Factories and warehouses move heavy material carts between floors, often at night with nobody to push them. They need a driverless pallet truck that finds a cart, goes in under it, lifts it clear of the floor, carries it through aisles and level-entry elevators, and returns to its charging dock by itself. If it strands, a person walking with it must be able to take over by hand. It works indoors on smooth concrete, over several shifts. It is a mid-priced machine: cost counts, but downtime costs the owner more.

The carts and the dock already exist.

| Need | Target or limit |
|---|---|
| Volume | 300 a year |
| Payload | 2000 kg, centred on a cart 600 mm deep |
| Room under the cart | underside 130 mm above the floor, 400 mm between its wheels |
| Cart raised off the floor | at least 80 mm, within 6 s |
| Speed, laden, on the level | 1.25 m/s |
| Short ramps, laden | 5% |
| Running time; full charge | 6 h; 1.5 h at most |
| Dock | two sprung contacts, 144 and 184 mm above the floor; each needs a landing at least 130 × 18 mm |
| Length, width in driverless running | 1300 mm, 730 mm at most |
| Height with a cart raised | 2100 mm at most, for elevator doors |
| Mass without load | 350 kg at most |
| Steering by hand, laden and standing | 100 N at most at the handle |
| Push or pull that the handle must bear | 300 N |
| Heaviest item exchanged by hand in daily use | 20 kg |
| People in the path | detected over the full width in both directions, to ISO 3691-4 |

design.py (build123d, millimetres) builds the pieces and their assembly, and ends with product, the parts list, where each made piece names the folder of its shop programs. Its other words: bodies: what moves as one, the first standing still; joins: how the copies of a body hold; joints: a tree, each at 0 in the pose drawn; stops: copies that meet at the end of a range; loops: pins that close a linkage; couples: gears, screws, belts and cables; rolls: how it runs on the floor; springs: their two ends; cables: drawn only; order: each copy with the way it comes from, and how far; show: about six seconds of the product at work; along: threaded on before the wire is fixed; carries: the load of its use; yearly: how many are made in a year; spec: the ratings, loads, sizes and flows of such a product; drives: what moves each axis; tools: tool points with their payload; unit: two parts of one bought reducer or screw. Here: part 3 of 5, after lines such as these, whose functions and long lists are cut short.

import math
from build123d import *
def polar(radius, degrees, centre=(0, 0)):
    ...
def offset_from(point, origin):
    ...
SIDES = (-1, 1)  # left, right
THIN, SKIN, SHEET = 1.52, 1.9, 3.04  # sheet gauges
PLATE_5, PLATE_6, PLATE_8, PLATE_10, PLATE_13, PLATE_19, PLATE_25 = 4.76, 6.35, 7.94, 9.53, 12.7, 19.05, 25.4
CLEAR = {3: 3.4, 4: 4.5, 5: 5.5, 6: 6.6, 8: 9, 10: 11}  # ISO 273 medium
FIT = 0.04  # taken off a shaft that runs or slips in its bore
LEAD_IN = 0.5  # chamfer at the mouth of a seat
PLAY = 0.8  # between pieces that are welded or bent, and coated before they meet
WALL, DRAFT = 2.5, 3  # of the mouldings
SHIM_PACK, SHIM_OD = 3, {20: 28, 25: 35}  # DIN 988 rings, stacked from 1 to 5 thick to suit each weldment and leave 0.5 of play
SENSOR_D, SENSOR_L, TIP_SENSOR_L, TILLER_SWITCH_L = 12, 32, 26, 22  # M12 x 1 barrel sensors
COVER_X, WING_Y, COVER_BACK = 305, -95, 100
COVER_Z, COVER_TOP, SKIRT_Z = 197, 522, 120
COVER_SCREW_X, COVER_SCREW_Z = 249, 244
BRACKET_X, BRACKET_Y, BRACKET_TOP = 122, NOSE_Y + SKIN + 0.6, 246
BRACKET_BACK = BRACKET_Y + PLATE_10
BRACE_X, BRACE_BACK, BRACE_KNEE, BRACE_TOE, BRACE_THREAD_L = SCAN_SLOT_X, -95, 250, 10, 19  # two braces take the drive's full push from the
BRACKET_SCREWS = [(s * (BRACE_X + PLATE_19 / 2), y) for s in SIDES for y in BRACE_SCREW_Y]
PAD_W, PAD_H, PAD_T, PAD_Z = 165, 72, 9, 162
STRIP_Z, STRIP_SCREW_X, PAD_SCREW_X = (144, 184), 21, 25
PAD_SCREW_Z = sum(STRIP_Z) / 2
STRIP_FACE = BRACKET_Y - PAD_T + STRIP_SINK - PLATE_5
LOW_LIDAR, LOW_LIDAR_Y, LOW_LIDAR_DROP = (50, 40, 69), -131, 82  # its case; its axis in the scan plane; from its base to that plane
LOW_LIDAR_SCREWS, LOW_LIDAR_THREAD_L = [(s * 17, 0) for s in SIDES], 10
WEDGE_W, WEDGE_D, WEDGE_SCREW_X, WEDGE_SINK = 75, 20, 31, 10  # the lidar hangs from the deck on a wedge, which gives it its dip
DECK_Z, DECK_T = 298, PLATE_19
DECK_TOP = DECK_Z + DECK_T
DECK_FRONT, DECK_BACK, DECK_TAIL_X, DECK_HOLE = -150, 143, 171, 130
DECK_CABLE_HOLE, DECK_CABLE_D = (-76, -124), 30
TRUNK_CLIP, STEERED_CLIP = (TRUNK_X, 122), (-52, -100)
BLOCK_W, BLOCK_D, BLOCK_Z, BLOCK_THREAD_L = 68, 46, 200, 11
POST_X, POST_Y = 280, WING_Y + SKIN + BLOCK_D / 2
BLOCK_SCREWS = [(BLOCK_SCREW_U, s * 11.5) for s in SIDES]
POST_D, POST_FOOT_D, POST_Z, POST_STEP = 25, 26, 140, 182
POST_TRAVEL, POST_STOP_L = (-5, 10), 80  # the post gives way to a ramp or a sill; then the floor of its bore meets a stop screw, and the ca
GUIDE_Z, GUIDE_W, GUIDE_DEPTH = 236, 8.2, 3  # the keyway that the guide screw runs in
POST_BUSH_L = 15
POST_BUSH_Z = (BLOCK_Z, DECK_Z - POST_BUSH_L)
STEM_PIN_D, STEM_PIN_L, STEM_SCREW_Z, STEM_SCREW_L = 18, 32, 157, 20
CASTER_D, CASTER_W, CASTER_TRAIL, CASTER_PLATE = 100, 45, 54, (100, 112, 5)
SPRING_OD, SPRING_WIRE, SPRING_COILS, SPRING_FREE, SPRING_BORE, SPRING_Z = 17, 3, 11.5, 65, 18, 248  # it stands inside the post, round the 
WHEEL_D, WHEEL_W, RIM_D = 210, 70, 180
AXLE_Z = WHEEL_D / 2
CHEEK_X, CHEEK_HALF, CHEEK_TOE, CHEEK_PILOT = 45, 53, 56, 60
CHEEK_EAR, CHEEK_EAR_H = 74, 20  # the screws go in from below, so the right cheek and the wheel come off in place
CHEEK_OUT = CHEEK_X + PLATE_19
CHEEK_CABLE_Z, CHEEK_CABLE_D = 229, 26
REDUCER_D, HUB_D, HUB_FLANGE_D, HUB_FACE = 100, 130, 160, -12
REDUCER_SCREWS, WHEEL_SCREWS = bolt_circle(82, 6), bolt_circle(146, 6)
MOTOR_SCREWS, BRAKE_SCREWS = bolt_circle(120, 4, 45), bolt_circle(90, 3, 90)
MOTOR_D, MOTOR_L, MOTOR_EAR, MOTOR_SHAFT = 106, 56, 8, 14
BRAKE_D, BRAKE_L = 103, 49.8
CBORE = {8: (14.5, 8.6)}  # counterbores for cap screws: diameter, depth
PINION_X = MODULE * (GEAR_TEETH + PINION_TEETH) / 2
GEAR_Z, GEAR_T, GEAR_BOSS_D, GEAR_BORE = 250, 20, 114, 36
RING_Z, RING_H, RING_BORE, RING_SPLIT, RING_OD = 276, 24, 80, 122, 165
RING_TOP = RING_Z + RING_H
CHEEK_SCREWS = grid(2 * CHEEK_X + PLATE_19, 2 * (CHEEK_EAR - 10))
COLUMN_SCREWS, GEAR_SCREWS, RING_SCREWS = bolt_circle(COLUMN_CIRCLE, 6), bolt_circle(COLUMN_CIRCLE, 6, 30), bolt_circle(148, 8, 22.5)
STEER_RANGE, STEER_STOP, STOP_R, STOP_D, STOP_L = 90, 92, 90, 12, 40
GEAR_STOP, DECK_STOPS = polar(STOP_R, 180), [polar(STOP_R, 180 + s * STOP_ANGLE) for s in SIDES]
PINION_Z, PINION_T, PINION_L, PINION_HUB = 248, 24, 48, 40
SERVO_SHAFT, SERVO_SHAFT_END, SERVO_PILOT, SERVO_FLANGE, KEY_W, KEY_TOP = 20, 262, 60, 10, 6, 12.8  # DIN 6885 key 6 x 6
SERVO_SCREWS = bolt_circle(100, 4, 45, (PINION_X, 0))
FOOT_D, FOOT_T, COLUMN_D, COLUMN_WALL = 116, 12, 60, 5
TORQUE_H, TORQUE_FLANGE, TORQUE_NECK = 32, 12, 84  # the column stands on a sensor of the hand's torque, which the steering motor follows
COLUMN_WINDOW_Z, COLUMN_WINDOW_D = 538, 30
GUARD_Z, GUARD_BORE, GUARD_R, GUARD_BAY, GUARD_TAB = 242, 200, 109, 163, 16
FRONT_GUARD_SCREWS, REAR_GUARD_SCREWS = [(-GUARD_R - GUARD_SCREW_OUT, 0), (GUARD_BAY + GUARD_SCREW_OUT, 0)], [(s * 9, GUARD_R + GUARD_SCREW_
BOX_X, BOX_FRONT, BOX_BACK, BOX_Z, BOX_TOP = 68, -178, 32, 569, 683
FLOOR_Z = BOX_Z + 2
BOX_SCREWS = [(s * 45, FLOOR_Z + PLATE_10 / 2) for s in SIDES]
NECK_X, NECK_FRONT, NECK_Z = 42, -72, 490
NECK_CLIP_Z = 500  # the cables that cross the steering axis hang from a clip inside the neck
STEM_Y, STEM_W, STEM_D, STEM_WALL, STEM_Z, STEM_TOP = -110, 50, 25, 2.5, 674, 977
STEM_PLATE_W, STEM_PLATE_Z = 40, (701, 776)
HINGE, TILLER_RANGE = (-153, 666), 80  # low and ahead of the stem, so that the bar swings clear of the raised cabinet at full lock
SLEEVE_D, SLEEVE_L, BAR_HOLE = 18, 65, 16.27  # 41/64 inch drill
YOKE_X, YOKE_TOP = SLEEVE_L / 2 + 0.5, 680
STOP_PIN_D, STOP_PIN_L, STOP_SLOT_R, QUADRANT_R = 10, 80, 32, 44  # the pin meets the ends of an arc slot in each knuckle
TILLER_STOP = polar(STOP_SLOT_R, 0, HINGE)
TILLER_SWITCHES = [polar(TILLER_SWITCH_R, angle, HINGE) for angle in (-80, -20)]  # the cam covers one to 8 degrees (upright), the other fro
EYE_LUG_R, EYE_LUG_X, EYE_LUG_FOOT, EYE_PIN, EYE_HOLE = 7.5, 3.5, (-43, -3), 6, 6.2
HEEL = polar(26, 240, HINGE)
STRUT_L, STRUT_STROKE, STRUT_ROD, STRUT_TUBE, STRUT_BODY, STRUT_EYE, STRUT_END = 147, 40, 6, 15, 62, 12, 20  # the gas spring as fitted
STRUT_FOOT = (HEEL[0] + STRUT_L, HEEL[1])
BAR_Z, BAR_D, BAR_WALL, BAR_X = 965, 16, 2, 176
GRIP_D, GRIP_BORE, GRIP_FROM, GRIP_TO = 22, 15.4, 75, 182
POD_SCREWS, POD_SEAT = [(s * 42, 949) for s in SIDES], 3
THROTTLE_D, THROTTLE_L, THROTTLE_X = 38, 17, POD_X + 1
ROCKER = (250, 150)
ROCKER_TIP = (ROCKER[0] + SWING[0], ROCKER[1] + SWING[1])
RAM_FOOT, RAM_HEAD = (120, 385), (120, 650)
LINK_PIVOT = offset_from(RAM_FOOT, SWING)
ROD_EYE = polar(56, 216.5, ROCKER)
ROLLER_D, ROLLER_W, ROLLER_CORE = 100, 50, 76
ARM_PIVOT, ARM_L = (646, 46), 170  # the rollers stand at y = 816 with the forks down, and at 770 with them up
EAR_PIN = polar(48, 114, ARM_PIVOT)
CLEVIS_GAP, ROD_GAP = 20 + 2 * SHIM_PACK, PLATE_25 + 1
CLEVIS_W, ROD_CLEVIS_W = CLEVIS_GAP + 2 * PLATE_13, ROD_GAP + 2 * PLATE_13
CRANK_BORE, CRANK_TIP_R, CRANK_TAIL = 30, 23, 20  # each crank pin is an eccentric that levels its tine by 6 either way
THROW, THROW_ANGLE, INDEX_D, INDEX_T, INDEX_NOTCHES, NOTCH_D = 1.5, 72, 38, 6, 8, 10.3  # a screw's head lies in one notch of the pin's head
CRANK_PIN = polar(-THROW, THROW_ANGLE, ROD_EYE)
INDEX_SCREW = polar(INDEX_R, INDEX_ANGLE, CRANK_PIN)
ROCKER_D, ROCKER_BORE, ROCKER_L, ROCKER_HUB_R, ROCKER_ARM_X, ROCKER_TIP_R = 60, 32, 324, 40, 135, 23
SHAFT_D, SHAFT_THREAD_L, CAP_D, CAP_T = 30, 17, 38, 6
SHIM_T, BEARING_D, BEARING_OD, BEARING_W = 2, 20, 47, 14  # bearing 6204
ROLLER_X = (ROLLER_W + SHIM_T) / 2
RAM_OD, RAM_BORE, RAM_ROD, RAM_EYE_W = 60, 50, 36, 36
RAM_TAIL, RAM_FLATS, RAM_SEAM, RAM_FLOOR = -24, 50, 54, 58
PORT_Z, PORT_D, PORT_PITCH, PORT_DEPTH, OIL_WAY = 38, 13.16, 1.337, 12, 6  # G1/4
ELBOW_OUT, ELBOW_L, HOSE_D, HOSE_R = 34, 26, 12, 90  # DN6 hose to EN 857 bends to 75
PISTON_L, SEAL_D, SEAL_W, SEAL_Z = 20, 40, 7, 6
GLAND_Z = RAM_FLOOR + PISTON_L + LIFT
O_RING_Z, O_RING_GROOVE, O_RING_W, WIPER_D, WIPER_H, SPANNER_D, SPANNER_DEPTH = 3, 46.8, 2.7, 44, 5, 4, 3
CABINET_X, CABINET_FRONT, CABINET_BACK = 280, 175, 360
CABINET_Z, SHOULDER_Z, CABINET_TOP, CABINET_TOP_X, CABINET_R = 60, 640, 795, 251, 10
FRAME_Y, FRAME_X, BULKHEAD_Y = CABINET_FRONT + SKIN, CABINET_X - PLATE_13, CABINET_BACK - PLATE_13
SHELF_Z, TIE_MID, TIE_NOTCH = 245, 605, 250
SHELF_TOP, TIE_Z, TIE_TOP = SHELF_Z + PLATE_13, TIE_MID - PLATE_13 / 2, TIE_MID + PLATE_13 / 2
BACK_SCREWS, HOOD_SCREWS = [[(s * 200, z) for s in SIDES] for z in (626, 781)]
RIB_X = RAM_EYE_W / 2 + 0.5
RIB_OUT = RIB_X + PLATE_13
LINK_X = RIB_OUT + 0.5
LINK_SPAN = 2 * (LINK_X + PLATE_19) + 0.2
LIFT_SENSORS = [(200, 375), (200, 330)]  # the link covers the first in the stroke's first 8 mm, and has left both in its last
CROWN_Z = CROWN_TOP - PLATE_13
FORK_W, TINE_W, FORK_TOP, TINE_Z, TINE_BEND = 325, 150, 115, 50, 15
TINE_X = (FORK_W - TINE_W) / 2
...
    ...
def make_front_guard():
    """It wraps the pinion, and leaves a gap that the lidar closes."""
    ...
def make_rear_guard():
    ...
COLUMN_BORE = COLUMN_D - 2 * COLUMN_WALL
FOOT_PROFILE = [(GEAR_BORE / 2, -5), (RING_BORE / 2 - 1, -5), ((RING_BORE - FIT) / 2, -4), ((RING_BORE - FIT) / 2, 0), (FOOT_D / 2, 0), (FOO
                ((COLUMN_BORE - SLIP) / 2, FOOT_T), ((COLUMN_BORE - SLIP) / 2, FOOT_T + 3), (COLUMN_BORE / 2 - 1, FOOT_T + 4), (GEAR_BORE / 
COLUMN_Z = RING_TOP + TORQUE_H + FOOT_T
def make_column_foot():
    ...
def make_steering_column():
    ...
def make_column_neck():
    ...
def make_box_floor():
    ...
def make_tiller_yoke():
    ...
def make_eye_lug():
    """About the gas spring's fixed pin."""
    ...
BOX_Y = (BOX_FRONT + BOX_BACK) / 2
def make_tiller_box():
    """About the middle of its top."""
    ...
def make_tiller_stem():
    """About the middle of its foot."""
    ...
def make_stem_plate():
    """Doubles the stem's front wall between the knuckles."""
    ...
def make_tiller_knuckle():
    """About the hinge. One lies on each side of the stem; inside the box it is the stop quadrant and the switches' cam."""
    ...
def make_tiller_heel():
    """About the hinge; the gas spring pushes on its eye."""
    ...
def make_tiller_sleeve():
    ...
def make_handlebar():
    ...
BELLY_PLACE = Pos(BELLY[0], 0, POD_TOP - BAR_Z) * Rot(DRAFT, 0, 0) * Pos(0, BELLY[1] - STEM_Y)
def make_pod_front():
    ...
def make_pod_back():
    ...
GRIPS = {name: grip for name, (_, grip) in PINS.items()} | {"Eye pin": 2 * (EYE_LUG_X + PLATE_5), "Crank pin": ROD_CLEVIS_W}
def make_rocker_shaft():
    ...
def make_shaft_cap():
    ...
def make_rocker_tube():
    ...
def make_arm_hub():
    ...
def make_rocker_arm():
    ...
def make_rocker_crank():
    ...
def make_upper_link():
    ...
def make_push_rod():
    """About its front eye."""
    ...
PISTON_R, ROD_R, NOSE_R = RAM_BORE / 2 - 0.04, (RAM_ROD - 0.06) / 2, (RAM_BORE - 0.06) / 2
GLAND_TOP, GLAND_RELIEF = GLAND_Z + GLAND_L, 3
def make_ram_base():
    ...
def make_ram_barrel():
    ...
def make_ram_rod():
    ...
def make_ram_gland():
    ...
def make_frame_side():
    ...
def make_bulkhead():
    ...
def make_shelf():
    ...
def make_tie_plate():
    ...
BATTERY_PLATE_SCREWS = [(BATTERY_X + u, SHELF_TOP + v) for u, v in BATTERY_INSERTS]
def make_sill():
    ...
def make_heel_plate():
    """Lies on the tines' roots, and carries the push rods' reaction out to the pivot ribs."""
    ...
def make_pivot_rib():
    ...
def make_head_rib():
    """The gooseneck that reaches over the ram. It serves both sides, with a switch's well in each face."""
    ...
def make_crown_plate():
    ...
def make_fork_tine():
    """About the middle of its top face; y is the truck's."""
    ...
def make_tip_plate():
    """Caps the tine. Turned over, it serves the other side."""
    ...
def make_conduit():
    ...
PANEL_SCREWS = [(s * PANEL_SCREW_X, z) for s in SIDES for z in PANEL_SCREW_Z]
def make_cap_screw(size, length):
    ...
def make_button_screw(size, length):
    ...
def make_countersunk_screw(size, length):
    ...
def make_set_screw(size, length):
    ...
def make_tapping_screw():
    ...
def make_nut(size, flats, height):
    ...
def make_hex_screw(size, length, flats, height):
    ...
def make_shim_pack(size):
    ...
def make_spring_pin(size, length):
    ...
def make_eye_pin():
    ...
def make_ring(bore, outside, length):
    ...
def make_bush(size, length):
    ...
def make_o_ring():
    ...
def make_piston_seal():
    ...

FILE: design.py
GROMMETS = {"Mast grommet": (MAST_INLET_D, 24, MAST_WALL), "Screen grommet": (SCREEN_CABLE_D, 18, MAST_WALL + SKIN), "Head grommet": (HEAD_CABLE_D, 13, THIN),
            "Tie grommet": (TIE_CABLE_D, 36, PLATE_13), "Rib grommet": (RIB_CABLE_D, 12, PLATE_13),
            "Shelf grommet": (SHELF_CABLE_D, 26, PLATE_13), "Deck grommet": (DECK_CABLE_D, 26, DECK_T), "Cheek grommet": (CHEEK_CABLE_D, 22, PLATE_19)}  # hole, bore, wall


def make_grommet(name):
    """The wall lies between z = 0 and its thickness."""
    (hole, bore, wall), flange = GROMMETS[name], 1.5
    r, rim = hole / 2, hole / 2 + flange
    return turned([(bore / 2, -flange, 0.8), (rim, -flange, 0.8), (rim, 0), (r, 0), (r, wall), (rim, wall), (rim, wall + flange, 0.8), (bore / 2, wall + flange, 0.8)])


def make_camera_grommet():
    """Oval, and slit to go round the lead once its plug has passed."""
    (length, width), flange, bore = CAMERA_SLOT, 1, 5
    with BuildPart() as grommet:
        with BuildSketch():
            SlotOverall(length, width)
        extrude(amount=PLATE_5)
        with BuildSketch(Plane.XY.offset(-flange), Plane.XY.offset(PLATE_5)):
            SlotOverall(length + 2 * flange, width + 2 * flange)
        extrude(amount=flange)
        Hole(bore / 2)
        Box(length, 0.2, 4 * PLATE_5, align=(Align.MIN, Align.CENTER, Align.CENTER), mode=Mode.SUBTRACT)
    return grommet.part


def make_stud_boot():
    """Stands on the case, round a stud and the end of its lead."""
    return turned([(2.8, 0), (8, 0), (8, STUD_H), (5.5, STUD_H + 10), (4.1, STUD_H + 10), (4.1, STUD_H - 4), (2.8, STUD_H - 4)])


def make_column_grommet():
    """Edge trim round the column's window; the column's axis is z."""
    with BuildPart() as trim:
        with Locations(across(0)):
            add(make_ring(COLUMN_WINDOW_D - 4, COLUMN_WINDOW_D + 3, COLUMN_D))
        add(turned(ring_profile(COLUMN_BORE - 3, COLUMN_D + 3, -COLUMN_D, COLUMN_D)), mode=Mode.INTERSECT)
        with Locations((0, 0, COLUMN_Z - COLUMN_WINDOW_Z)):
            add(make_steering_column(), mode=Mode.SUBTRACT)
    return trim.part


def make_wiper():
    return turned([(ROD_R + 0.6, 0), (WIPER_D / 2, 0), (WIPER_D / 2, WIPER_H), (ROD_R + 1.5, WIPER_H), (ROD_R, WIPER_H + 1.5), (ROD_R, WIPER_H - 1)])


def make_hose_fitting():
    """A swivel elbow; the hose leaves toward +y."""
    with BuildPart() as fitting:
        add(make_nut(OIL_WAY, 19, 8))
        add(rod(PORT_D, -10, 0))
        add(rod(17, 8, ELBOW_OUT + 8))
        with Locations(facing((0, 0, ELBOW_OUT), (0, 1, 0))):
            add(rod(15, 0, ELBOW_L))
            add(rod(OIL_WAY, 0, ELBOW_L), mode=Mode.SUBTRACT)
        add(rod(OIL_WAY, -10, ELBOW_OUT + 4), mode=Mode.SUBTRACT)
    return fitting.part

# ================================================================ bought units: wheels and drives
def make_caster_plate():
    width, length, thickness = CASTER_PLATE
    with BuildPart() as plate:
        with BuildSketch():
            RectangleRounded(width, length, 6)
        extrude(amount=-thickness)
        add(rod(STEM_PIN_D - FIT, 0, STEM_PIN_L))
        add(turned([(0, -thickness), (8, -thickness), (8, -thickness - 9.05), (12, -thickness - 9.05), (12, -thickness - 13), (0, -thickness - 13)]))  # king pin
    return plate.part


CASTER_AXLE = (CASTER_TRAIL, CASTER_D / 2 - POST_Z)


def make_caster_fork():
    crown, half, wall = -CASTER_PLATE[2], CASTER_W / 2 + 6, 5
    with BuildPart() as fork:
        with BuildSketch(Plane.YZ):
            add(outline((-36, crown - 3), (34, crown - 3), (CASTER_TRAIL + 16, CASTER_AXLE[1] - 14, 13), (CASTER_TRAIL - 20, CASTER_AXLE[1] - 14, 13)))
        extrude(amount=half, both=True)
        with Locations((0, 0, crown - 9)):
            Box(2 * (half - wall), 4 * CASTER_D, CASTER_D, align=(Align.CENTER, Align.CENTER, Align.MAX), mode=Mode.SUBTRACT)
        add(rod(2 * half + 8, crown - 3, crown))  # ball race
        Hole(8.03)
        with Locations(upright(0, CASTER_AXLE)):
            add(rod(12, -half, half))
            add(rod(18, -half - 3, -half))
            add(rod(18, half, half + 3))
    return fork.part


def make_caster_wheel():
    r, half = CASTER_D / 2, CASTER_W / 2
    side = [(6.03, half + 0.8), (15, half + 0.8), (18, half - 4), (r - 16, half - 4), (r - 13, half), (r, half, 5)]
    return turned(side + [(corner[0], -corner[1], *corner[2:]) for corner in reversed(side)])


def make_load_roller_core():
    half, shoulder, seat_r = ROLLER_W / 2, ROLLER_W / 2 - BEARING_W, (BEARING_OD - 0.014) / 2  # N7
    side = [(ROLLER_CORE / 2, half), (seat_r, half), (seat_r, shoulder), (20.5, shoulder)]
    return turned(side + [(r, -z) for r, z in reversed(side)])


def tread(bore, outside, width, radius):
    return turned([(bore / 2, -width / 2), (outside / 2, -width / 2, radius), (outside / 2, width / 2, radius), (bore / 2, width / 2)])


def make_load_roller_tread():
    return tread(ROLLER_CORE, ROLLER_D, ROLLER_W, 3)


def make_drive_tyre():
    return tread(RIM_D, WHEEL_D, WHEEL_W, 4)


def make_drive_rim():
    inner, half = RIM_D / 2 - 7, WHEEL_W / 2
    with BuildPart() as rim:
        add(turned([(HUB_D / 2, HUB_FACE), (inner, HUB_FACE), (inner, -half), (RIM_D / 2, -half), (RIM_D / 2, half), (inner, half), (inner, HUB_FACE + 10), (HUB_D / 2, HUB_FACE + 10)]))
        with Locations(*WHEEL_SCREWS):
            Hole(CLEAR[8] / 2)
    return rim.part


def keyed_bore(diameter, play):
    """The section of the motor's keyed shaft, or of a bore that fits it."""
    with BuildSketch() as section:
        Circle((diameter + play) / 2)
        add(patch(0, diameter / 2 + 2 + play, -2.5 - play / 2, 2.5 + play / 2))
    return section.sketch


def make_reducer_flange():
    """One of the reducer's two fixed ends, with a hub bearing and a lip seal inside."""
    with BuildPart() as flange:
        add(turned([(16, 12), (REDUCER_D / 2, 12), (REDUCER_D / 2, CHEEK_X), ((CHEEK_PILOT - FIT) / 2, CHEEK_X), ((CHEEK_PILOT - FIT) / 2, CHEEK_X + 5), (16, CHEEK_X + 5)]))
        with Locations(*[(u, v, CHEEK_X) for u, v in REDUCER_SCREWS]):
            Hole(8 / 2, 18)
    return flange.part


def make_reducer_hub():
    bore, rim, web = REDUCER_D / 2 + 0.03, (HUB_D - FIT) / 2, 11.95
    with BuildPart() as hub:
        add(turned([(15.05, -web), (bore, -web), (bore, -40), (rim, -40), (rim, HUB_FACE - 12), (HUB_FLANGE_D / 2, HUB_FACE - 12), (HUB_FLANGE_D / 2, HUB_FACE), (rim, HUB_FACE),
                    (rim, 40), (bore, 40), (bore, web), (15.05, web)]))
        with Locations(*WHEEL_SCREWS):
            Hole(8 / 2)
    return hub.part


def make_reducer_sun():
    with BuildPart() as sun:
        add(rod(30, -11.9, 11.9))
        with BuildSketch():
            add(keyed_bore(MOTOR_SHAFT, 0))
        extrude(amount=12, both=True, mode=Mode.SUBTRACT)
    return sun.part


def make_traction_motor():
    """Its flange lies on z = 0 and the case above it."""
    with BuildPart() as motor:
        add(turned([(0, -5), ((CHEEK_PILOT - FIT) / 2, -5), ((CHEEK_PILOT - FIT) / 2, 0), (MOTOR_D / 2, 0), (MOTOR_D / 2, MOTOR_L - 10, 4), (34, MOTOR_L - 10), (32, MOTOR_L, 2), (0, MOTOR_L)]))
        with BuildSketch():
            with PolarLocations(0, 2, 45, 180):
                SlotOverall(2 * math.hypot(*MOTOR_SCREWS[0]) + 15, 15)
        extrude(amount=MOTOR_EAR)
        with Locations((0, MOTOR_D / 2, 22)):
            Box(36, 16, 26)  # lead outlet
        with Locations(*MOTOR_SCREWS):
            Hole(CLEAR[6] / 2)
        add(rod(69, 7.95, 36.05), mode=Mode.SUBTRACT)
        add(rod(MOTOR_SHAFT + 6.06, -5, 48), mode=Mode.SUBTRACT)
    return motor.part


def make_traction_rotor():
    with BuildPart() as rotor:
        add(rod(68, 8, 36))
        add(rod(MOTOR_SHAFT + 6, -5, 46))
        with BuildSketch(Plane.XY.offset(-5)):
            add(keyed_bore(MOTOR_SHAFT, -FIT))
        extrude(amount=-(2 * CHEEK_OUT + 25))
    return rotor.part


def make_brake():
    with BuildPart() as brake:
        add(turned([(16, 0), (BRAKE_D / 2, 0), (BRAKE_D / 2, BRAKE_L - 2), (BRAKE_D / 2 - 2, BRAKE_L), (16, BRAKE_L), (16, 14.05), (39, 14.05), (39, 6.95), (16, 6.95)]))
        with Locations(*BRAKE_SCREWS):
            Hole(CLEAR[5] / 2)
        with BuildSketch(Plane.XY.offset(BRAKE_L)):
            with PolarLocations(36, 2):
                RegularPolygon(10 / 2, 6, major_radius=False)  # release screws: they draw the armature off, so that a dead truck can be pushed
        extrude(amount=4)
    return brake.part


def make_brake_disc():
    with BuildPart() as disc:
        add(rod(76, 7, 14))
        add(rod(30, 7, 27))
        with BuildSketch():
            add(keyed_bore(MOTOR_SHAFT, 0))
        extrude(amount=BRAKE_L, mode=Mode.SUBTRACT)
    return disc.part


def slewing_race(radius):
    return [(radius, 0), (radius, RING_H / 2 - 4), (radius + 4, RING_H / 2), (radius, RING_H / 2 + 4), (radius, RING_H)]


def make_slewing_inner():
    with BuildPart() as ring:
        add(turned([(RING_BORE / 2 + 1, RING_H), (RING_BORE / 2, RING_H - 1), (RING_BORE / 2, 1), (RING_BORE / 2 + 1, 0), *slewing_race(RING_SPLIT / 2 - 0.03)]))
        with Locations(*GEAR_SCREWS):
            Hole(CLEAR[6] / 2)
    return ring.part


def make_slewing_outer():
    with BuildPart() as ring:
        add(turned([(RING_OD / 2 - 0.5, RING_H), ((RING_OD - FIT) / 2, RING_H - 0.5), ((RING_OD - FIT) / 2, 0), *slewing_race(RING_SPLIT / 2 + 0.03)]))
        with Locations(*RING_SCREWS):
            Hole(6 / 2)
    return ring.part


def make_torque_sensor():
    """Two flanges and a gauged neck. It is centred in the slewing ring, and centres the column's foot."""
    upper, floor = TORQUE_H - TORQUE_FLANGE, TORQUE_H - 5.5
    with BuildPart() as sensor:
        add(turned([*FOOT_PROFILE[:5], (FOOT_D / 2, TORQUE_FLANGE), (TORQUE_NECK / 2, TORQUE_FLANGE), (TORQUE_NECK / 2, upper), (FOOT_D / 2, upper), (FOOT_D / 2, TORQUE_H),
                    (RING_BORE / 2 + LEAD_IN, TORQUE_H), (RING_BORE / 2, TORQUE_H - LEAD_IN), (RING_BORE / 2, floor), (GEAR_BORE / 2, floor)]))
        with Locations(*[(x, y, TORQUE_H) for x, y in GEAR_SCREWS]):
            CounterBoreHole(CLEAR[6] / 2, 11 / 2, TORQUE_H - TORQUE_FLANGE)
        with Locations(*[(x, y, TORQUE_H) for x, y in COLUMN_SCREWS]):
            add(rod(6, -TORQUE_FLANGE, 0), mode=Mode.SUBTRACT)
    return sensor.part


def make_steering_servo():
    """Its flange lies on z = 0: gearbox, motor and encoder stand above it."""
    with BuildPart() as servo:
        with BuildSketch():
            RectangleRounded(86, 86, 8)
        extrude(amount=SERVO_FLANGE)
        add(rod(SERVO_PILOT - FIT, -4, 0))
        add(rod(80, 0, 80))
        with BuildSketch(Plane.XY.offset(80)):
            RectangleRounded(60, 60, 8)
        extrude(amount=92)
        add(rod(56, 172, 194))
        with Locations((33, 0, 155)):
            Box(12, 34, 22)  # motor and encoder sockets
        with Locations(*[offset_from(place, (PINION_X, 0)) for place in SERVO_SCREWS]):
            Hole(CLEAR[6] / 2)
        add(rod(26.06, -4, 30), mode=Mode.SUBTRACT)
        add(rod(40, 9.95, 20.05), mode=Mode.SUBTRACT)
    return servo.part


def make_steering_output():
    end, shoulder = SERVO_SHAFT_END - DECK_TOP, PINION_Z + PINION_L - DECK_TOP
    with BuildPart() as output:
        add(rod(26, shoulder, 28))
        add(rod(39, 10, 20))
        add(rod(SERVO_SHAFT - 0.02, end, shoulder))
        with Locations((KEY_TOP - 0.3 - KEY_W / 2, 0, (end + shoulder) / 2)):
            Box(KEY_W, KEY_W - 0.02, 28)
        add(rod(6, end, end + 18), mode=Mode.SUBTRACT)
    return output.part


def strut_eye(x, way):
    """A flat eye at x, its neck pointing the given way."""
    with BuildPart() as eye:
        with BuildSketch():
            with Locations((x, 0)):
                Circle(STRUT_EYE / 2)
                add(patch(0, way * (STRUT_END - 3), -0.4 * STRUT_EYE, 0.4 * STRUT_EYE))
                Circle(6.1 / 2, mode=Mode.SUBTRACT)
        extrude(amount=3, both=True)
        with Locations(facing((x, 0, 0), (way, 0, 0))):
            add(rod(0.9 * STRUT_EYE, STRUT_END - 3, STRUT_END))
    return eye.part


def make_gas_spring_tube():
    """Extended along x, from the tube's eye; the pins run along z."""
    r, bore, mouth = STRUT_TUBE / 2, STRUT_ROD / 2 + 0.1, STRUT_END + STRUT_BODY
    with BuildPart() as tube:
        add(strut_eye(0, 1))
        with Locations(upright(0)):
            add(turned([(0, STRUT_END), (r, STRUT_END, 3), (r, mouth, 1.5), (bore, mouth), (bore, STRUT_END + 6), (0, STRUT_END + 6)]))
        with Locations(upright(mouth - 9)):
            Torus(r + 0.6, 1.2, mode=Mode.SUBTRACT)  # rolled in to hold the rod's guide
    return tube.part


def make_gas_spring_rod():
    with BuildPart() as strut_rod:
        add(strut_eye(STRUT_L, -1))
        with Locations(upright(0)):
            add(rod(STRUT_ROD, STRUT_END + 8 + STRUT_STROKE, STRUT_L - STRUT_END))
    return strut_rod.part


def make_grip():
    r, length = GRIP_D / 2, GRIP_TO - GRIP_FROM
    return turned([(GRIP_BORE / 2, 0), (r, 0), (r, length - 7, 6), (3, length, 2), (0, length), (0, BAR_X - GRIP_FROM), (GRIP_BORE / 2, BAR_X - GRIP_FROM)])


THUMB_SCREW_Z = 6


def thumb_ring():
    with BuildPart() as ring:
        add(turned([(BAR_D / 2, 0), (THROTTLE_D / 2, 0, 2), (THROTTLE_D / 2, THROTTLE_L - 5, 3), (GRIP_D / 2 + 2, THROTTLE_L), (BAR_D / 2, THROTTLE_L)]))
        with Locations(upright(0, (0, THUMB_SCREW_Z))):
            add(rod(4, 0, THROTTLE_D), mode=Mode.SUBTRACT)  # its set screw
    return ring.part


def make_lift_switch():
    return thumb_ring()


def make_throttle():
    with BuildPart() as throttle:
        add(thumb_ring())
        with BuildSketch():
            add(lever((0, -44), 7, 11))  # trigger, with its ring
            with Locations((0, -44)):
                Circle(6, mode=Mode.SUBTRACT)
            Circle(BAR_D / 2 + 2, mode=Mode.SUBTRACT)
        extrude(amount=10)
    return throttle.part


def make_belly_switch():
    return turned([(0, -9.5), (6, -9.5), (6, 0), (16, 0), (16, 4), (13, 9, 3), (0, 9)])


# ================================================================ bought units: power, sensors and controls
def make_battery():
    """About the middle of its bottom edge at the back."""
    with BuildPart() as battery:
        with BuildSketch():
            add(patch(-BATTERY_W / 2, BATTERY_W / 2, -BATTERY_D, 0, 5))
        extrude(amount=BATTERY_H)
        with BuildSketch(Plane.XZ):
            with Locations((0, HAND_HOLD_Z)):
                RectangleRounded(*HAND_HOLD[:2], 12)
        extrude(amount=HAND_HOLD[2], mode=Mode.SUBTRACT)
        with Locations((0, -HANDLE_D / 2 - 1, HAND_HOLD_Z)):
            Cylinder(HANDLE_D / 2, HAND_HOLD[1])
        with Locations(*[across(0, at) for at in BATTERY_INSERTS]):
            Hole(5 / 2, 10)
        with Locations((0, -BATTERY_D, GUIDE_H / 2)):
            Box(PLUG_W + 0.2, 2 * (PLUG_IN + 1), PLUG_H + 0.2, mode=Mode.SUBTRACT)  # socket
    return battery.part


def make_battery_connector():
    """Its flange lies on z = 0, and its nose reaches down through the guide."""
    with BuildPart() as connector:
        with BuildSketch():
            RectangleRounded(2 * PLUG_SCREW_X + 12, 24, 4)
            with GridLocations(2 * PLUG_SCREW_X, 0, 2, 1):
                Circle(CLEAR[4] / 2, mode=Mode.SUBTRACT)
        extrude(amount=PLUG_EAR)
        Box(PLUG_BODY[0], PLUG_BODY[2], PLUG_BODY[1], align=(Align.CENTER, Align.CENTER, Align.MIN))
        with BuildSketch():
            RectangleRounded(PLUG_W, PLUG_H, 2)
        extrude(amount=-(PLATE_5 + PLAY + PLUG_IN))
        chamfer(connector.faces().sort_by(Axis.Z)[0].edges(), 1.5)
    return connector.part


PACK_STUDS = [(s * 11, PACK_HOLE[1] - PACK[1]) for s in SIDES]
HOSE_DROP = (-RAM_EYE_W / 2 - ELBOW_OUT, RAM_HEAD[0])  # the hose hangs plumb from the ram, and makes one bend into the pack's elbow
HOSE_WAY = Vector(HOSE_DROP[0] - PACK[0] - PACK_PORT[0], HOSE_DROP[1] - PACK[1] - PACK_PORT[1]).normalized()


def make_power_pack():
    with BuildPart() as pack:
        with BuildSketch():
            add([lever(foot, 45, 12) for foot in PACK_FEET])
            with Locations(*PACK_FEET):
                Circle(CLEAR[8] / 2, mode=Mode.SUBTRACT)
        extrude(amount=5)
        with BuildSketch():
            RectangleRounded(108, 108, 18)  # tank
        extrude(amount=105)
        with Locations((0, 0, 125)):
            Box(104, 104, 40)  # valve block
        add(turned([(0, 145), (42, 145), (42, 285, 6), (0, 285)]))  # motor
        with Locations(across(-52, PACK_COIL)):
            add(rod(30, 0, 30))  # lowering valve's coil
            add(rod(16, 30, 37))  # and the knob that opens it by hand
        with Locations(upright(52, PACK_PORT[1:])):
            add(rod(17, 0, PACK_PORT[0] - 52 + 8))  # pressure port, with its elbow
        with Locations(Location(Plane(origin=PACK_PORT, z_dir=HOSE_WAY))):
            add(rod(15, 0, 20))
        with Locations(*PACK_STUDS):
            add(rod(8, 285, PACK_STUD_Z))
        with Locations(facing((-5, 54, 60), (0, 1, 0))):
            add(rod(20, 0, 6))  # sight glass, toward the hatch
        with Locations((25, 64, 75)):
            Box(20, 20, 20)
            add(rod(18, 10, 32))  # filler and breather
        with Locations(PACK_GAUGE):
            add(rod(PORT_D, -PORT_DEPTH, 0), mode=Mode.SUBTRACT)
    return pack.part


def make_pressure_sensor():
    with BuildPart() as sensor:
        add(make_nut(OIL_WAY, 19, 8))
        add(turned(ring_profile(OIL_WAY, PORT_D, -10, 0)))
        add(turned([(0, 8), (9, 8), (9, PRESSURE_SENSOR_L - 12, 1), (6, PRESSURE_SENSOR_L - 12), (6, PRESSURE_SENSOR_L), (0, PRESSURE_SENSOR_L)]))
    return sensor.part


def terminals(name):
    """The places of a unit's studs or sockets, each looking the way that its lead leaves."""
    (width, depth, height), (x, _) = UNITS[name]
    spread = lambda span, count: [span * ((k + 0.5) / count - 0.5) for k in range(count)]
    if name in STUDS:
        return [Pos(u, 0, height) for u in spread(width, STUDS[name])]
    if name.endswith("drive"):
        rows = [(v, DRIVE_SOCKET_Z) for v in spread(depth, SOCKETS[name])] + [(v, LOGIC_SOCKET_Z) for v in (24, 38)]  # below: 24 V, and the encoder's repeater
        return [outward(1 if x < 0 else -1, width / 2 - SOCKET_DEPTH, at) for at in rows]
    if name == "Safety controller":
        return [Pos(u, v, height - SOCKET_DEPTH) for u in spread(width, 4) for v in spread(depth, SOCKETS[name] // 4)]
    return [Pos(u, 8 - depth / 2, height - SOCKET_DEPTH) for u in spread(width, SOCKETS[name])]


def make_cased_unit(name, fins=0):
    """A case with two ears; switchgear has studs, the others have keyed sockets."""
    width, depth, height = UNITS[name][0]
    with BuildPart() as unit:
        with BuildSketch():
            RectangleRounded(width + 2 * CASE_EAR, min(depth, 24), 4)
            with Locations(*[(s * (width + CASE_EAR) / 2, 0) for s in SIDES]):
                Circle(CLEAR[5] / 2, mode=Mode.SUBTRACT)
        extrude(amount=CASE_EAR_T)
        with BuildSketch():
            RectangleRounded(width, depth, 3)
        extrude(amount=height - STUD_H * (name in STUDS))
        if fins:
            with Locations((0, 16, height)), GridLocations(width / (fins + 1), 0, fins, 1):
                Box(width / (fins + 1) / 2, depth, 12, mode=Mode.SUBTRACT)
        with Locations(*terminals(name)):
            if name in STUDS:
                add(rod(6, -STUD_H, 0))
            else:
                add(extrude(outline((-5, -5), (5, -5), (5, 3), (3, 5), (-5, 5)), SOCKET_DEPTH, mode=Mode.PRIVATE), mode=Mode.SUBTRACT)
    return unit.part


def make_barrel_sensor(length):
    """Its face lies on z = 0."""
    return turned([(0, 0), (SENSOR_D / 2, 0), (SENSOR_D / 2, length - 5), (4, length - 5), (4, length), (0, length)])


def make_safety_edge():
    """A foam bumper that fills the fork's tip, with a sight hole for the tip sensor; z is the truck's."""
    depth = FORK_TIP - TIP_FACE
    with BuildPart() as edge:
        with BuildSketch(Plane.YZ):
            add(outline((0, TIP_Z), (depth, TIP_Z, 10), (depth, FORK_TOP - 4, 10), (0, FORK_TOP - 1)))
        extrude(amount=EDGE_W / 2, both=True)
        with BuildSketch(Plane.XZ):
            add(outline(*both_halves([(EDGE_W / 2, TIP_Z), (EDGE_W / 2, FORK_TOP - 1, TINE_BEND + 4)])))
            with Locations((0, TIP_SENSOR_Z)):
                Circle(22 / 2, mode=Mode.SUBTRACT)
        extrude(amount=-depth, mode=Mode.INTERSECT)
    return edge.part


def make_low_lidar():
    """It hangs from z = 0."""
    width, depth, height = LOW_LIDAR
    with BuildPart() as lidar:
        with BuildSketch():
            RectangleRounded(width, depth, 5)
        extrude(amount=-height)
        add(turned([(0, -height), (19, -height), (17, -LOW_LIDAR_DROP - 9, 2), (0, -LOW_LIDAR_DROP - 9)]))
        with Locations(*LOW_LIDAR_SCREWS):
            Hole(4 / 2, LOW_LIDAR_THREAD_L)
    return lidar.part


def make_mast_lidar_base():
    with BuildPart() as base:
        add(rod(LIDAR_D, 0, LIDAR_BASE_H - LIDAR_RIM))
        with BuildSketch():
            add(patch(-27, 27, 0, 47, 6))
            with Locations(*LIDAR_SCREWS):
                Circle(CLEAR[4] / 2, mode=Mode.SUBTRACT)
        extrude(amount=4)
    return base.part


def make_mast_lidar_window():
    rim, eaves = LIDAR_BASE_H - LIDAR_RIM, LIDAR_H - 8
    with BuildPart() as window:
        with BuildSketch(Plane.XZ):
            add(outline((16, LIDAR_BASE_H), (24, LIDAR_BASE_H), (19.5, eaves - 6), (25, eaves), (16, eaves)))
        rib = extrude(amount=0.75, both=True, mode=Mode.PRIVATE)
        add(turned([(0, rim), (LIDAR_D / 2, rim), (LIDAR_D / 2, rim + 1), (22.5, LIDAR_BASE_H + 1), (18, eaves - 1), (26, eaves), (26, LIDAR_H - 4), (16, LIDAR_H), (0, LIDAR_H)]))
        with PolarLocations(0, LIDAR_RIBS):
            add(rib)
    return window.part


def make_mast_lidar_plug():
    """The elbow on the lidar's front, which hangs down before the head and is screwed to it by two ears."""
    wall = HEAD_FRONT - THIN - MAST_Y
    ears = [(x, z - HEAD_TOP) for x, z in ELBOW_SCREWS]
    with BuildPart() as plug:
        with BuildSketch(Plane.YZ):
            add(outline((-LIDAR_D / 2, 3), (-LIDAR_D / 2, 20), (wall - 16, 20, 8), (wall - 16, -40, 4), (wall, -40), (wall, 3)))
        extrude(amount=15, both=True)
        fillet(plug.faces().sort_by(Axis.Z)[-1].edges().filter_by(Axis.Y), 3)
        with BuildSketch(Plane(across(wall))):
            with Locations((0, ears[0][1])):
                SlotCenterToCenter(2 * ears[1][0], 11)
            with Locations(*ears):
                Circle(CLEAR[4] / 2, mode=Mode.SUBTRACT)
        extrude(amount=ELBOW_EAR)
        with Locations(across(wall - 16, (0, 2))):
            add(turned([(0, -1), (9, -1), (9, 3), (6, 3), (6, 1), (0, 1)]))  # the service socket's cap
    return plug.part


def make_camera(screw_x, thread_size):
    """A depth camera that stands on z = 0 and looks toward -y."""
    width, depth, height = CAMERA
    with BuildPart() as camera:
        with BuildSketch(Plane.XZ):
            add(patch(-width / 2, width / 2, 0, height, 6))
        extrude(amount=depth / 2, both=True)
        with Locations(*[across(-depth / 2, (x, height / 2)) for x in (-26, 0, 26)]):
            Hole(6, 1.5)  # lenses
        with Locations(*[(s * screw_x, 0) for s in SIDES]):
            Hole(thread_size / 2, 7)
    return camera.part


def make_wall_camera(screw_x, nose):
    """Its face lies on z = 0 and its lens looks down through the wall."""
    with BuildPart() as camera:
        with BuildSketch():
            RectangleRounded(2 * screw_x + 16, 34, 5)
        extrude(amount=CAMERA_DEPTH)
        add(rod(LENS_D, -nose, 0))
        with Locations(*[(s * screw_x, 0) for s in SIDES]):
            Hole(4 / 2, 9)
    return camera.part


SCREEN_DEPTH = MAST_FRONT - SKIN - SCREEN_FACE


def make_screen():
    """Its four bosses stand on z = 0, and its glass faces +z."""
    with BuildPart() as screen:
        with Locations((0, 0, SCREEN_DEPTH - GLASS_T / 2)):
            Box(SCREEN_W, SCREEN_H, GLASS_T)
        with BuildSketch(Plane.XY.offset(20)):
            RectangleRounded(250, 166, 6)
        extrude(amount=SCREEN_DEPTH - GLASS_T - 20)
        with Locations(*VESA):
            add(rod(12, 0, 20))
            Hole(4 / 2, 10)
        with Locations((0, 0, SCREEN_DEPTH)):
            Box(272, 174, 0.6, mode=Mode.SUBTRACT)  # inside the bezel
    return screen.part


def make_aerial(diameter, height):
    return turned([(0, -8), (3, -8), (3, 0), (5, 0), (5, 2), (diameter / 2, 4), (diameter / 2 - 0.4, height - 1), (diameter / 4, height), (0, height)])


def panel_switch(head):
    """A 22 mm operator whose collar lies on z = 0."""
    return turned([(0, -16), (11, -16), (11, 0), *head])


def make_stop_button():
    return panel_switch([(14, 0), (14, 3), (11, 4), (11, 22), (26, 25, 2), (26, 35, 5), (0, 39)])


def make_isolator_knob():
    return panel_switch([(14, 0), (14, 26), (16, 28), (16, 35, 2), (0, 35)])


def make_key_switch():
    return panel_switch([(14, 0), (14, 27), (0, 27)])


def make_key_cap():
    return turned([(0, 27), (15, 27), (15, 34, 2), (0, 34)])


def make_reset_button():
    return panel_switch([(15, 0), (15, 3, 1), (11, 3), (11, 2), (10, 2), (10, 4, 1), (0, 4)])


def make_contact_block():
    """Screws onto an operator from behind the panel, which lies on z = 0."""
    with BuildPart() as block:
        add(rod(30, -8, 0))
        with Locations((0, 0, -25)):
            Box(30, 36, 34)
        Hole(11, 16)
    return block.part


# ================================================================ places that several pieces share
AXLE = (0, AXLE_Z)
MOTOR_PLACE, BRAKE_PLACE = outward(-1, CHEEK_OUT, AXLE), outward(1, CHEEK_OUT, AXLE)
CASTER_PLACES = [Pos(s * POST_X, POST_Y) * Rot(0, 0, 90 - 90 * s) for s in SIDES]
DOWN = Rot(180, 0, 0)
RAM_PLACE = Pos(0, *RAM_HEAD) * DOWN
BAR = (STEM_Y, BAR_Z)
ROLLER_XS = [s * TINE_X + k * ROLLER_X for s in SIDES for k in SIDES]
PIN_PLACES = {"Clevis pin": [facing((s * (ROCKER_ARM_X + CLEVIS_W / 2), *ROCKER_TIP), (-s, 0, 0)) for s in SIDES],
              "Crank pin": [facing((s * (TINE_X - ROD_CLEVIS_W / 2), *CRANK_PIN), (s, 0, 0), (0, *polar(1, THROW_ANGLE))) for s in SIDES],
              "Ear pin": [facing((s * (TINE_X - ROD_CLEVIS_W / 2), *EAR_PIN), (s, 0, 0)) for s in SIDES],
              "Ram pin": [facing((RIB_OUT, *RAM_HEAD), (-1, 0, 0))],
              "Link pin": [facing((LINK_SPAN / 2, *at), (-1, 0, 0)) for at in (RAM_FOOT, LINK_PIVOT)],
              "Arm pin": [facing((s * FORK_W / 2, *ARM_PIVOT), (-s, 0, 0)) for s in SIDES],
              "Tiller pin": [facing((YOKE_X + PLATE_6, *HINGE), (-1, 0, 0))],
              "Eye pin": [facing((GRIPS["Eye pin"] / 2, *at), (-1, 0, 0)) for at in (STRUT_FOOT, HEEL)]}
TRUNK_CLIPS = [Pos(*TRUNK_CLIP, DECK_TOP), across(BULKHEAD_Y, LOOP_CLIP)]
STEERED_CLIPS = [Pos(*STEERED_CLIP, DECK_TOP) * Rot(0, 0, 90), facing((0, NECK_FRONT + PLATE_5, NECK_CLIP_Z), (0, 1, 0))]
BOOTED = ("Steering fuse", "Charge relay")  # their studs lie under the cover's open throat
CONNECTOR_PLACE = across(GUIDE_Y, (BATTERY_X, SHELF_TOP + GUIDE_H / 2))
KEY_PLACE, RESET_PLACE = Pos(KEY_X, TOP_Y, CABINET_TOP), across(CABINET_FRONT, RESET)
GAUGE_PLACE = Pos(*PACK, SHELF_TOP) * Pos(PACK_GAUGE)
ISOLATOR_PLACE = Pos(ISOLATOR_X, TOP_Y, CABINET_TOP)
AERIAL_PLACES = [Pos(x, TOP_Y, CABINET_TOP) for x in AERIAL_X] + [Pos(x, y, SCREEN_TOP) for x, y in SCREEN_AERIALS]


def clip_places(*pins):
    return [place * Pos(0, 0, GRIPS[pin] + PLAY + 0.05) * Rot(0, 0, 180) for pin in pins for place in PIN_PLACES[pin]]


def unit_place(name):
    return Pos(*UNITS[name][1], DECK_TOP if name in ON_DECK else TIE_TOP)


def each(places, piece):
    return [place * piece for place in places]


def level(points, z):
    return [Pos(x, y, z) for x, y in points]


if __name__ == "__main__":
    assembly = Compound(children=[
        Pos(0, 0, DECK_Z) * make_deck(),  # Deck-1
        *each([place for s in SIDES for place in pair(CLEVIS_GAP / 2, PLATE_13, ROCKER_TIP, s * ROCKER_ARM_X)], make_deck_leg()),  # Deck leg
        across(DECK_BACK, (0, DECK_Z)) * make_deck_rib(),  # Deck rib-1
        *each(pair(RIB_X, PLATE_13, RAM_FOOT), make_ram_lug()),  # Ram lug
        *each(level(DECK_STOPS, GEAR_Z + GEAR_T + 4) + level([GEAR_STOP], GEAR_Z + 3), make_spring_pin(STOP_D, STOP_L)),  # Steering stop
        Location() * make_front_cover(),  # Front cover-1
        Pos(0, 0, COVER_TOP - SKIN) * make_cover_top(),  # Cover top-1
        *each([across(WING_Y, (s * COVER_SCREW_X, COVER_SCREW_Z)) for s in SIDES] + [outward(s, COVER_X, (POST_Y, COVER_SCREW_Z)) for s in SIDES]
              + [across(CABINET_FRONT, at) for at in PANEL_SCREWS] + [facing((x, CABINET_BACK + SKIN, z), (0, 1, 0)) for x, z in BACK_SCREWS + HOOD_SCREWS + BATTERY_PLATE_SCREWS + HATCH_SCREWS], make_button_screw(5, 10)),  # Cover screw, thread lock
        facing((0, BRACKET_Y, 0), (0, 1, 0), (-1, 0, 0)) * make_charging_bracket(),  # Charging bracket-1
        *each(pair(BRACE_X, PLATE_19, (BRACKET_BACK, DECK_Z)), make_charging_brace()),  # Charging brace
        *each(level(BRACKET_SCREWS, DECK_TOP), make_cap_screw(8, 35)),  # Bracket screw, thread lock
        across(BRACKET_Y, (0, PAD_Z)) * make_charging_block(),  # Charging block-1
        *each([across(STRIP_FACE + PLATE_5, (0, z)) for z in STRIP_Z], make_charging_strip()),  # Charging strip

        *each([across(STRIP_FACE, (s * STRIP_SCREW_X, z)) for z in STRIP_Z for s in SIDES], make_countersunk_screw(5, 30)),  # Strip screw
        *each([facing((s * STRIP_SCREW_X, BRACKET_Y, z), (0, 1, 0)) for z in STRIP_Z for s in SIDES], make_ring(5.3, 10, 0.5)),  # Strip spring washer
        *each([facing((s * STRIP_SCREW_X, BRACKET_Y + 0.5, z), (0, 1, 0)) for z in STRIP_Z for s in SIDES], make_nut(5, 8, 4.7)),  # Strip nut
        *each([across(BRACKET_Y - PAD_T, (s * PAD_SCREW_X, PAD_SCREW_Z)) for s in SIDES], make_button_screw(4, 16)),  # Block screw, thread lock
        Pos(0, WEDGE_Y, DECK_Z) * make_lidar_wedge(),  # Lidar wedge-1
        *each(level(WEDGE_SCREWS, DECK_TOP), make_cap_screw(5, 30)),  # Wedge screw, thread lock
        LOW_LIDAR_PLACE * make_low_lidar(),  # Safety lidar-1
        *each([Pos(0, WEDGE_Y, DECK_Z) * mouth * Pos(0, 0, (2.24 * 4 - WEDGE_SINK) / 2) for mouth in WEDGE_MOUTHS], make_countersunk_screw(4, 20)),  # Safety lidar screw
        # casters
        *each([place * Pos(0, 0, BLOCK_Z) for place in CASTER_PLACES], make_caster_block()),  # Caster block
        *each([place * Pos(u, v, DECK_TOP) for place in CASTER_PLACES for u, v in BLOCK_SCREWS], make_cap_screw(10, 35)),  # Caster block screw
        *each([place * Pos(0, 0, z) for place in CASTER_PLACES for z in POST_BUSH_Z], make_bush(POST_D, POST_BUSH_L)),  # Post bush
        *each([place * Pos(0, 0, SPRING_Z) for place in CASTER_PLACES], make_caster_spring()),  # Caster spring
        *each([place * Pos(0, 0, POST_Z) for place in CASTER_PLACES], make_caster_post()),  # Caster post
        *each([place * outward(-1, BLOCK_W - BLOCK_D / 2, (0, GUIDE_Z)) for place in CASTER_PLACES], make_cap_screw(8, 35)),  # Guide screw
        *each([place * outward(-1, (STEM_PIN_D - FIT) / 2 + STEM_SCREW_L, (0, STEM_SCREW_Z)) for place in CASTER_PLACES], make_cap_screw(4, STEM_SCREW_L)),  # Stem screw
        *each(level(POSTS, SPRING_Z + POST_TRAVEL[1] + POST_STOP_L), make_hex_screw(10, POST_STOP_L, 16, 6.4)),  # Post stop screw
        *each(level(POSTS, DECK_TOP), make_nut(10, 16, 8.4)),  # Post lock nut
        *each([Pos(s * POST_X, POST_Y, POST_Z) for s in SIDES], make_caster_plate()),  # Caster plate
        *each([Pos(s * POST_X, POST_Y, POST_Z) for s in SIDES], make_caster_fork()),  # Caster fork
        *each([upright(s * POST_X, (POST_Y + CASTER_TRAIL, CASTER_D / 2)) for s in SIDES], make_caster_wheel()),  # Caster wheel
        # wheel drive
        upright(0, AXLE) * make_drive_tyre(),  # Drive tyre-1
        upright(0, AXLE) * make_drive_rim(),  # Drive rim-1
        *each([upright(HUB_FACE + 10, (u, AXLE_Z + v)) for u, v in WHEEL_SCREWS], make_cap_screw(8, 20)),  # Wheel screw
        upright(0, AXLE) * make_reducer_hub(),  # Reducer hub-1
        outward(-1, 0, AXLE) * make_reducer_sun(),  # Reducer sun-1
        *each([outward(s, 0, AXLE) for s in SIDES], make_reducer_flange()),  # Reducer flange
        *each([outward(s, CHEEK_X, AXLE) for s in SIDES], make_wheel_cheek()),  # Wheel cheek
        *each([outward(s, CHEEK_OUT - CBORE[8][1], (u, AXLE_Z + v)) for s in SIDES for u, v in REDUCER_SCREWS], make_cap_screw(8, 25)),  # Reducer screw
        MOTOR_PLACE * make_traction_motor(),  # Traction motor-1
        MOTOR_PLACE * make_traction_rotor(),  # Traction rotor-1
        *each([MOTOR_PLACE * Pos(u, v, MOTOR_EAR) for u, v in MOTOR_SCREWS], make_cap_screw(6, 20)),  # Motor screw
        BRAKE_PLACE * make_brake(),  # Brake-1
        BRAKE_PLACE * Rot(0, 0, 180) * make_brake_disc(),  # Brake disc-1
        *each([BRAKE_PLACE * Pos(u, v, BRAKE_L) for u, v in BRAKE_SCREWS], make_cap_screw(5, 60)),  # Brake screw
        # steering
        Pos(0, 0, GEAR_Z) * make_steering_gear(),  # Steering gear-1
        *each([place * DOWN for place in level(CHEEK_SCREWS, GEAR_Z - CHEEK_EAR_H)], make_cap_screw(10, 35)),  # Cheek screw
        Pos(0, 0, RING_Z) * make_slewing_inner(),  # Slewing bearing inner ring-1
        Pos(0, 0, RING_Z) * make_slewing_outer(),  # Slewing bearing outer ring-1
        *each(level(RING_SCREWS, DECK_TOP), make_cap_screw(6, 30)),  # Ring screw
        Pos(PINION_X, 0, DECK_TOP) * make_steering_servo(),  # Steering servo-1
        Pos(PINION_X, 0, DECK_TOP) * make_steering_output(),  # Steering servo output-1
        *each(level(SERVO_SCREWS, DECK_TOP + SERVO_FLANGE), make_cap_screw(6, 20)),  # Servo screw
        Pos(PINION_X, 0, PINION_Z) * make_steering_pinion(),  # Steering pinion-1
        Pos(PINION_X, 0, PINION_Z) * DOWN * make_ring(6.6, 30, 3),  # Pinion washer-1
        Pos(PINION_X, 0, PINION_Z - 3) * DOWN * make_cap_screw(6, 30),  # Pinion screw-1
        Pos(0, 0, GUARD_Z) * make_front_guard(),  # Front guard-1
        Pos(0, 0, GUARD_Z) * make_rear_guard(),  # Rear guard-1
        *each([place * DOWN for place in level(FRONT_GUARD_SCREWS + REAR_GUARD_SCREWS, DECK_Z - THIN)], make_button_screw(5, 10)),  # Guard screw, thread lock
        Pos(0, 0, RING_TOP) * make_torque_sensor(),  # Torque sensor-1
        *each(level(GEAR_SCREWS, RING_TOP + TORQUE_FLANGE), make_cap_screw(6, 50)),  # Gear screw
        Pos(0, 0, COLUMN_Z - FOOT_T) * make_column_foot(),  # Column foot-1
        *each(level(COLUMN_SCREWS, COLUMN_Z), make_cap_screw(6, 20)),  # Column screw
        Pos(0, 0, COLUMN_Z) * make_steering_column(),  # Steering column-1
        Pos(0, 0, NECK_Z) * make_column_neck(),  # Column neck-1
        Pos(0, 0, FLOOR_Z) * make_box_floor(),  # Box floor-1
        *each(pair(YOKE_X, PLATE_6), make_tiller_yoke()),  # Tiller yoke
        Pos(0, BOX_Y, BOX_TOP) * make_tiller_box(),  # Tiller box-1
        *each([facing((x, BOX_BACK, z), (0, 1, 0)) for x, z in BOX_SCREWS], make_button_screw(4, 10)),  # Box screw, thread lock
        # tiller
        *each(pair(EYE_LUG_X, PLATE_5, STRUT_FOOT), make_eye_lug()),  # Eye lug
        *each(PIN_PLACES["Eye pin"], make_eye_pin()),  # Eye pin
        upright(0, HEEL) * make_gas_spring_tube(),  # Gas spring tube-1
        upright(0, HEEL) * make_gas_spring_rod(),  # Gas spring rod-1
        upright(-STOP_PIN_L / 2, TILLER_STOP) * make_spring_pin(STOP_PIN_D, STOP_PIN_L),  # Tiller stop-1
        *each([outward(-1, YOKE_X, at) for at in TILLER_SWITCHES], make_barrel_sensor(TILLER_SWITCH_L)),  # Tiller switch
        Pos(0, STEM_Y, STEM_Z) * make_tiller_stem(),  # Tiller stem-1
        across(STEM_Y - STEM_D / 2, (0, STEM_PLATE_Z[0])) * make_stem_plate(),  # Stem plate-1
        *each(pair(STEM_W / 2, PLATE_6, HINGE), make_tiller_knuckle()),  # Tiller knuckle
        *each(pair(EYE_LUG_X, PLATE_5, HINGE), make_tiller_heel()),  # Tiller heel
        upright(0, HINGE) * make_tiller_sleeve(),  # Tiller sleeve-1
        *each([outward(s, SLEEVE_L / 2 - 10, HINGE) for s in SIDES], make_bush(12, 10)),  # Tiller bush
        upright(0, BAR) * make_handlebar(),  # Handlebar-1
        Pos(0, *BAR) * make_pod_front(),  # Pod front-1
        Pos(0, *BAR) * make_pod_back(),  # Pod back-1
        *each([facing((x, STEM_Y + POD_SEAT, z), (0, 1, 0)) for x, z in POD_SCREWS], make_tapping_screw()),  # Pod screw
        Pos(0, *BAR) * BELLY_PLACE * make_belly_switch(),  # Belly switch-1
        Pos(0, *BAR) * BELLY_PLACE * Pos(0, 0, -WALL) * DOWN * make_nut(12, 14, 3),  # Belly switch nut-1
        outward(-1, THROTTLE_X, BAR) * make_lift_switch(),  # Lift switch-1
        outward(1, THROTTLE_X, BAR) * make_throttle(),  # Throttle-1
        *each([outward(s, THROTTLE_X, BAR) * upright(BAR_D / 2 + 10, (0, THUMB_SCREW_Z)) for s in SIDES], make_set_screw(4, 10)),  # Switch set screw
        *each([outward(s, GRIP_FROM, BAR) for s in SIDES], make_grip()),  # Grip
        # ram
        RAM_PLACE * make_ram_base(),  # Ram base-1
        RAM_PLACE * make_ram_barrel(),  # Ram barrel-1
        RAM_PLACE * make_ram_rod(),  # Ram rod-1
        RAM_PLACE * make_ram_gland(),  # Ram gland-1
        RAM_PLACE * Pos(0, 0, RAM_FLOOR + SEAL_Z + 0.5) * make_piston_seal(),  # Piston seal-1
        RAM_PLACE * Pos(0, 0, GLAND_Z + O_RING_Z + O_RING_W / 2) * make_o_ring(),  # Gland O-ring-1
        RAM_PLACE * Pos(0, 0, GLAND_TOP - WIPER_H) * make_wiper(),  # Rod wiper-1
        RAM_PLACE * outward(-1, RAM_EYE_W / 2, (0, PORT_Z)) * make_hose_fitting(),  # Hose fitting-1
        # fork frame
        *each(pair(FRAME_X, PLATE_13), make_frame_side()),  # Frame side
        across(CABINET_BACK) * make_bulkhead(),  # Bulkhead-1
        Pos(0, 0, SHELF_Z) * make_shelf(),  # Shelf-1
        Pos(0, 0, TIE_Z) * make_tie_plate(),  # Tie plate-1
        across(FRAME_Y + PLATE_13) * make_sill(),  # Sill-1
        Pos(0, 0, FORK_TOP) * make_heel_plate(),  # Heel plate-1
        *each(pair(FORK_W / 2, PLATE_13), make_pivot_rib()),  # Pivot rib
        *each(pair(RIB_X, PLATE_13), make_head_rib()),  # Head rib
        Pos(0, 0, CROWN_Z) * make_crown_plate(),  # Crown plate-1
        *each([Pos(s * TINE_X, 0, FORK_TOP) for s in SIDES], make_fork_tine()),  # Fork tine
        *each([across(TIP_FACE, (-TINE_X, 0)), facing((TINE_X, TINE_END, 0), (0, 1, 0), (-1, 0, 0))], make_tip_plate()),  # Tip plate
        *each([facing((s * (TINE_X - CONDUIT_X), CONDUIT_Y[0], CONDUIT_Z), (0, 1, 0)) for s in SIDES], make_conduit()),  # Conduit
        *each([Pos(s * TINE_X, TIP_FACE) for s in SIDES], make_safety_edge()),  # Safety edge
        *each([across(TIP_FACE + 5, (s * TINE_X, TIP_SENSOR_Z)) for s in SIDES], make_barrel_sensor(TIP_SENSOR_L)),  # Tip sensor
        *each([Pos(*GEAR_STOP, DECK_Z - 3), facing((RIB_OUT - 1, *LIFT_SENSORS[0]), (-1, 0, 0)), facing((1 - RIB_OUT, *LIFT_SENSORS[1]), (1, 0, 0))], make_barrel_sensor(SENSOR_L)),  # Proximity switch
        *each([Pos(*GEAR_STOP, DECK_TOP), facing((RIB_X, *LIFT_SENSORS[0]), (-1, 0, 0)), facing((-RIB_X, *LIFT_SENSORS[1]), (1, 0, 0))]
              + [facing((s * TINE_X, TIP_FACE, TIP_SENSOR_Z), (0, 1, 0)) for s in SIDES] + [outward(-1, YOKE_X + PLATE_6, at) for at in TILLER_SWITCHES], make_nut(SENSOR_D, 17, 4)),  # Sensor lock nut
        # lift linkage
        upright(0, ROCKER) * make_rocker_tube(),  # Rocker tube-1
        *each([upright(s * ROCKER_ARM_X - PLATE_19 / 2, ROCKER) for s in SIDES], make_rocker_arm()),  # Rocker arm
        *each([place for s in SIDES for place in pair(ROD_GAP / 2, PLATE_13, ROCKER, s * TINE_X)], make_rocker_crank()),  # Rocker crank
        *each([outward(s, TINE_X + ROD_CLEVIS_W / 2 - 12, CRANK_PIN) for s in SIDES], make_ring(CRANK_TAIL, CRANK_BORE, 12)),  # Crank bush
        *each([facing((s * (TINE_X - ROD_CLEVIS_W / 2), *INDEX_SCREW), (-s, 0, 0)) for s in SIDES], make_cap_screw(6, 12)),  # Index screw
        *each([outward(s, ROCKER_L / 2 - 30, ROCKER) for s in SIDES], make_bush(SHAFT_D, 30)),  # Rocker bush
        upright(0, ROCKER) * make_rocker_shaft(),  # Rocker shaft-1
        *each([outward(s, CABINET_X, ROCKER) for s in SIDES], make_shaft_cap()),  # Shaft cap
        *each([outward(s, CABINET_X + CAP_T, ROCKER) for s in SIDES], make_countersunk_screw(8, 20)),  # Shaft screw
        *each(pair(LINK_X, PLATE_19, LINK_PIVOT), make_upper_link()),  # Upper link
        *each([outward(s, LINK_X + 0.5, at) for s in SIDES for at in (RAM_FOOT, LINK_PIVOT)], make_bush(25, 18)),  # Link bush
        *each([upright(s * TINE_X - PLATE_25 / 2, ROD_EYE) for s in SIDES], make_push_rod()),  # Push rod
        *each([upright(s * TINE_X - 25 / 2, at) for s in SIDES for at in (ROD_EYE, EAR_PIN)], make_bush(25, 25)),  # Rod bush
        *each([upright(s * ROCKER_ARM_X - 15 / 2, ROCKER_TIP) for s in SIDES], make_bush(20, 15)),  # Clevis bush
        *each([place for s in SIDES for place in pair(CLEVIS_GAP / 2 - SHIM_PACK, SHIM_PACK, ROCKER_TIP, s * ROCKER_ARM_X)], make_shim_pack(20)),  # Clevis shims
        *each([upright(s * TINE_X, ARM_PIVOT) for s in SIDES], make_arm_hub()),  # Arm hub
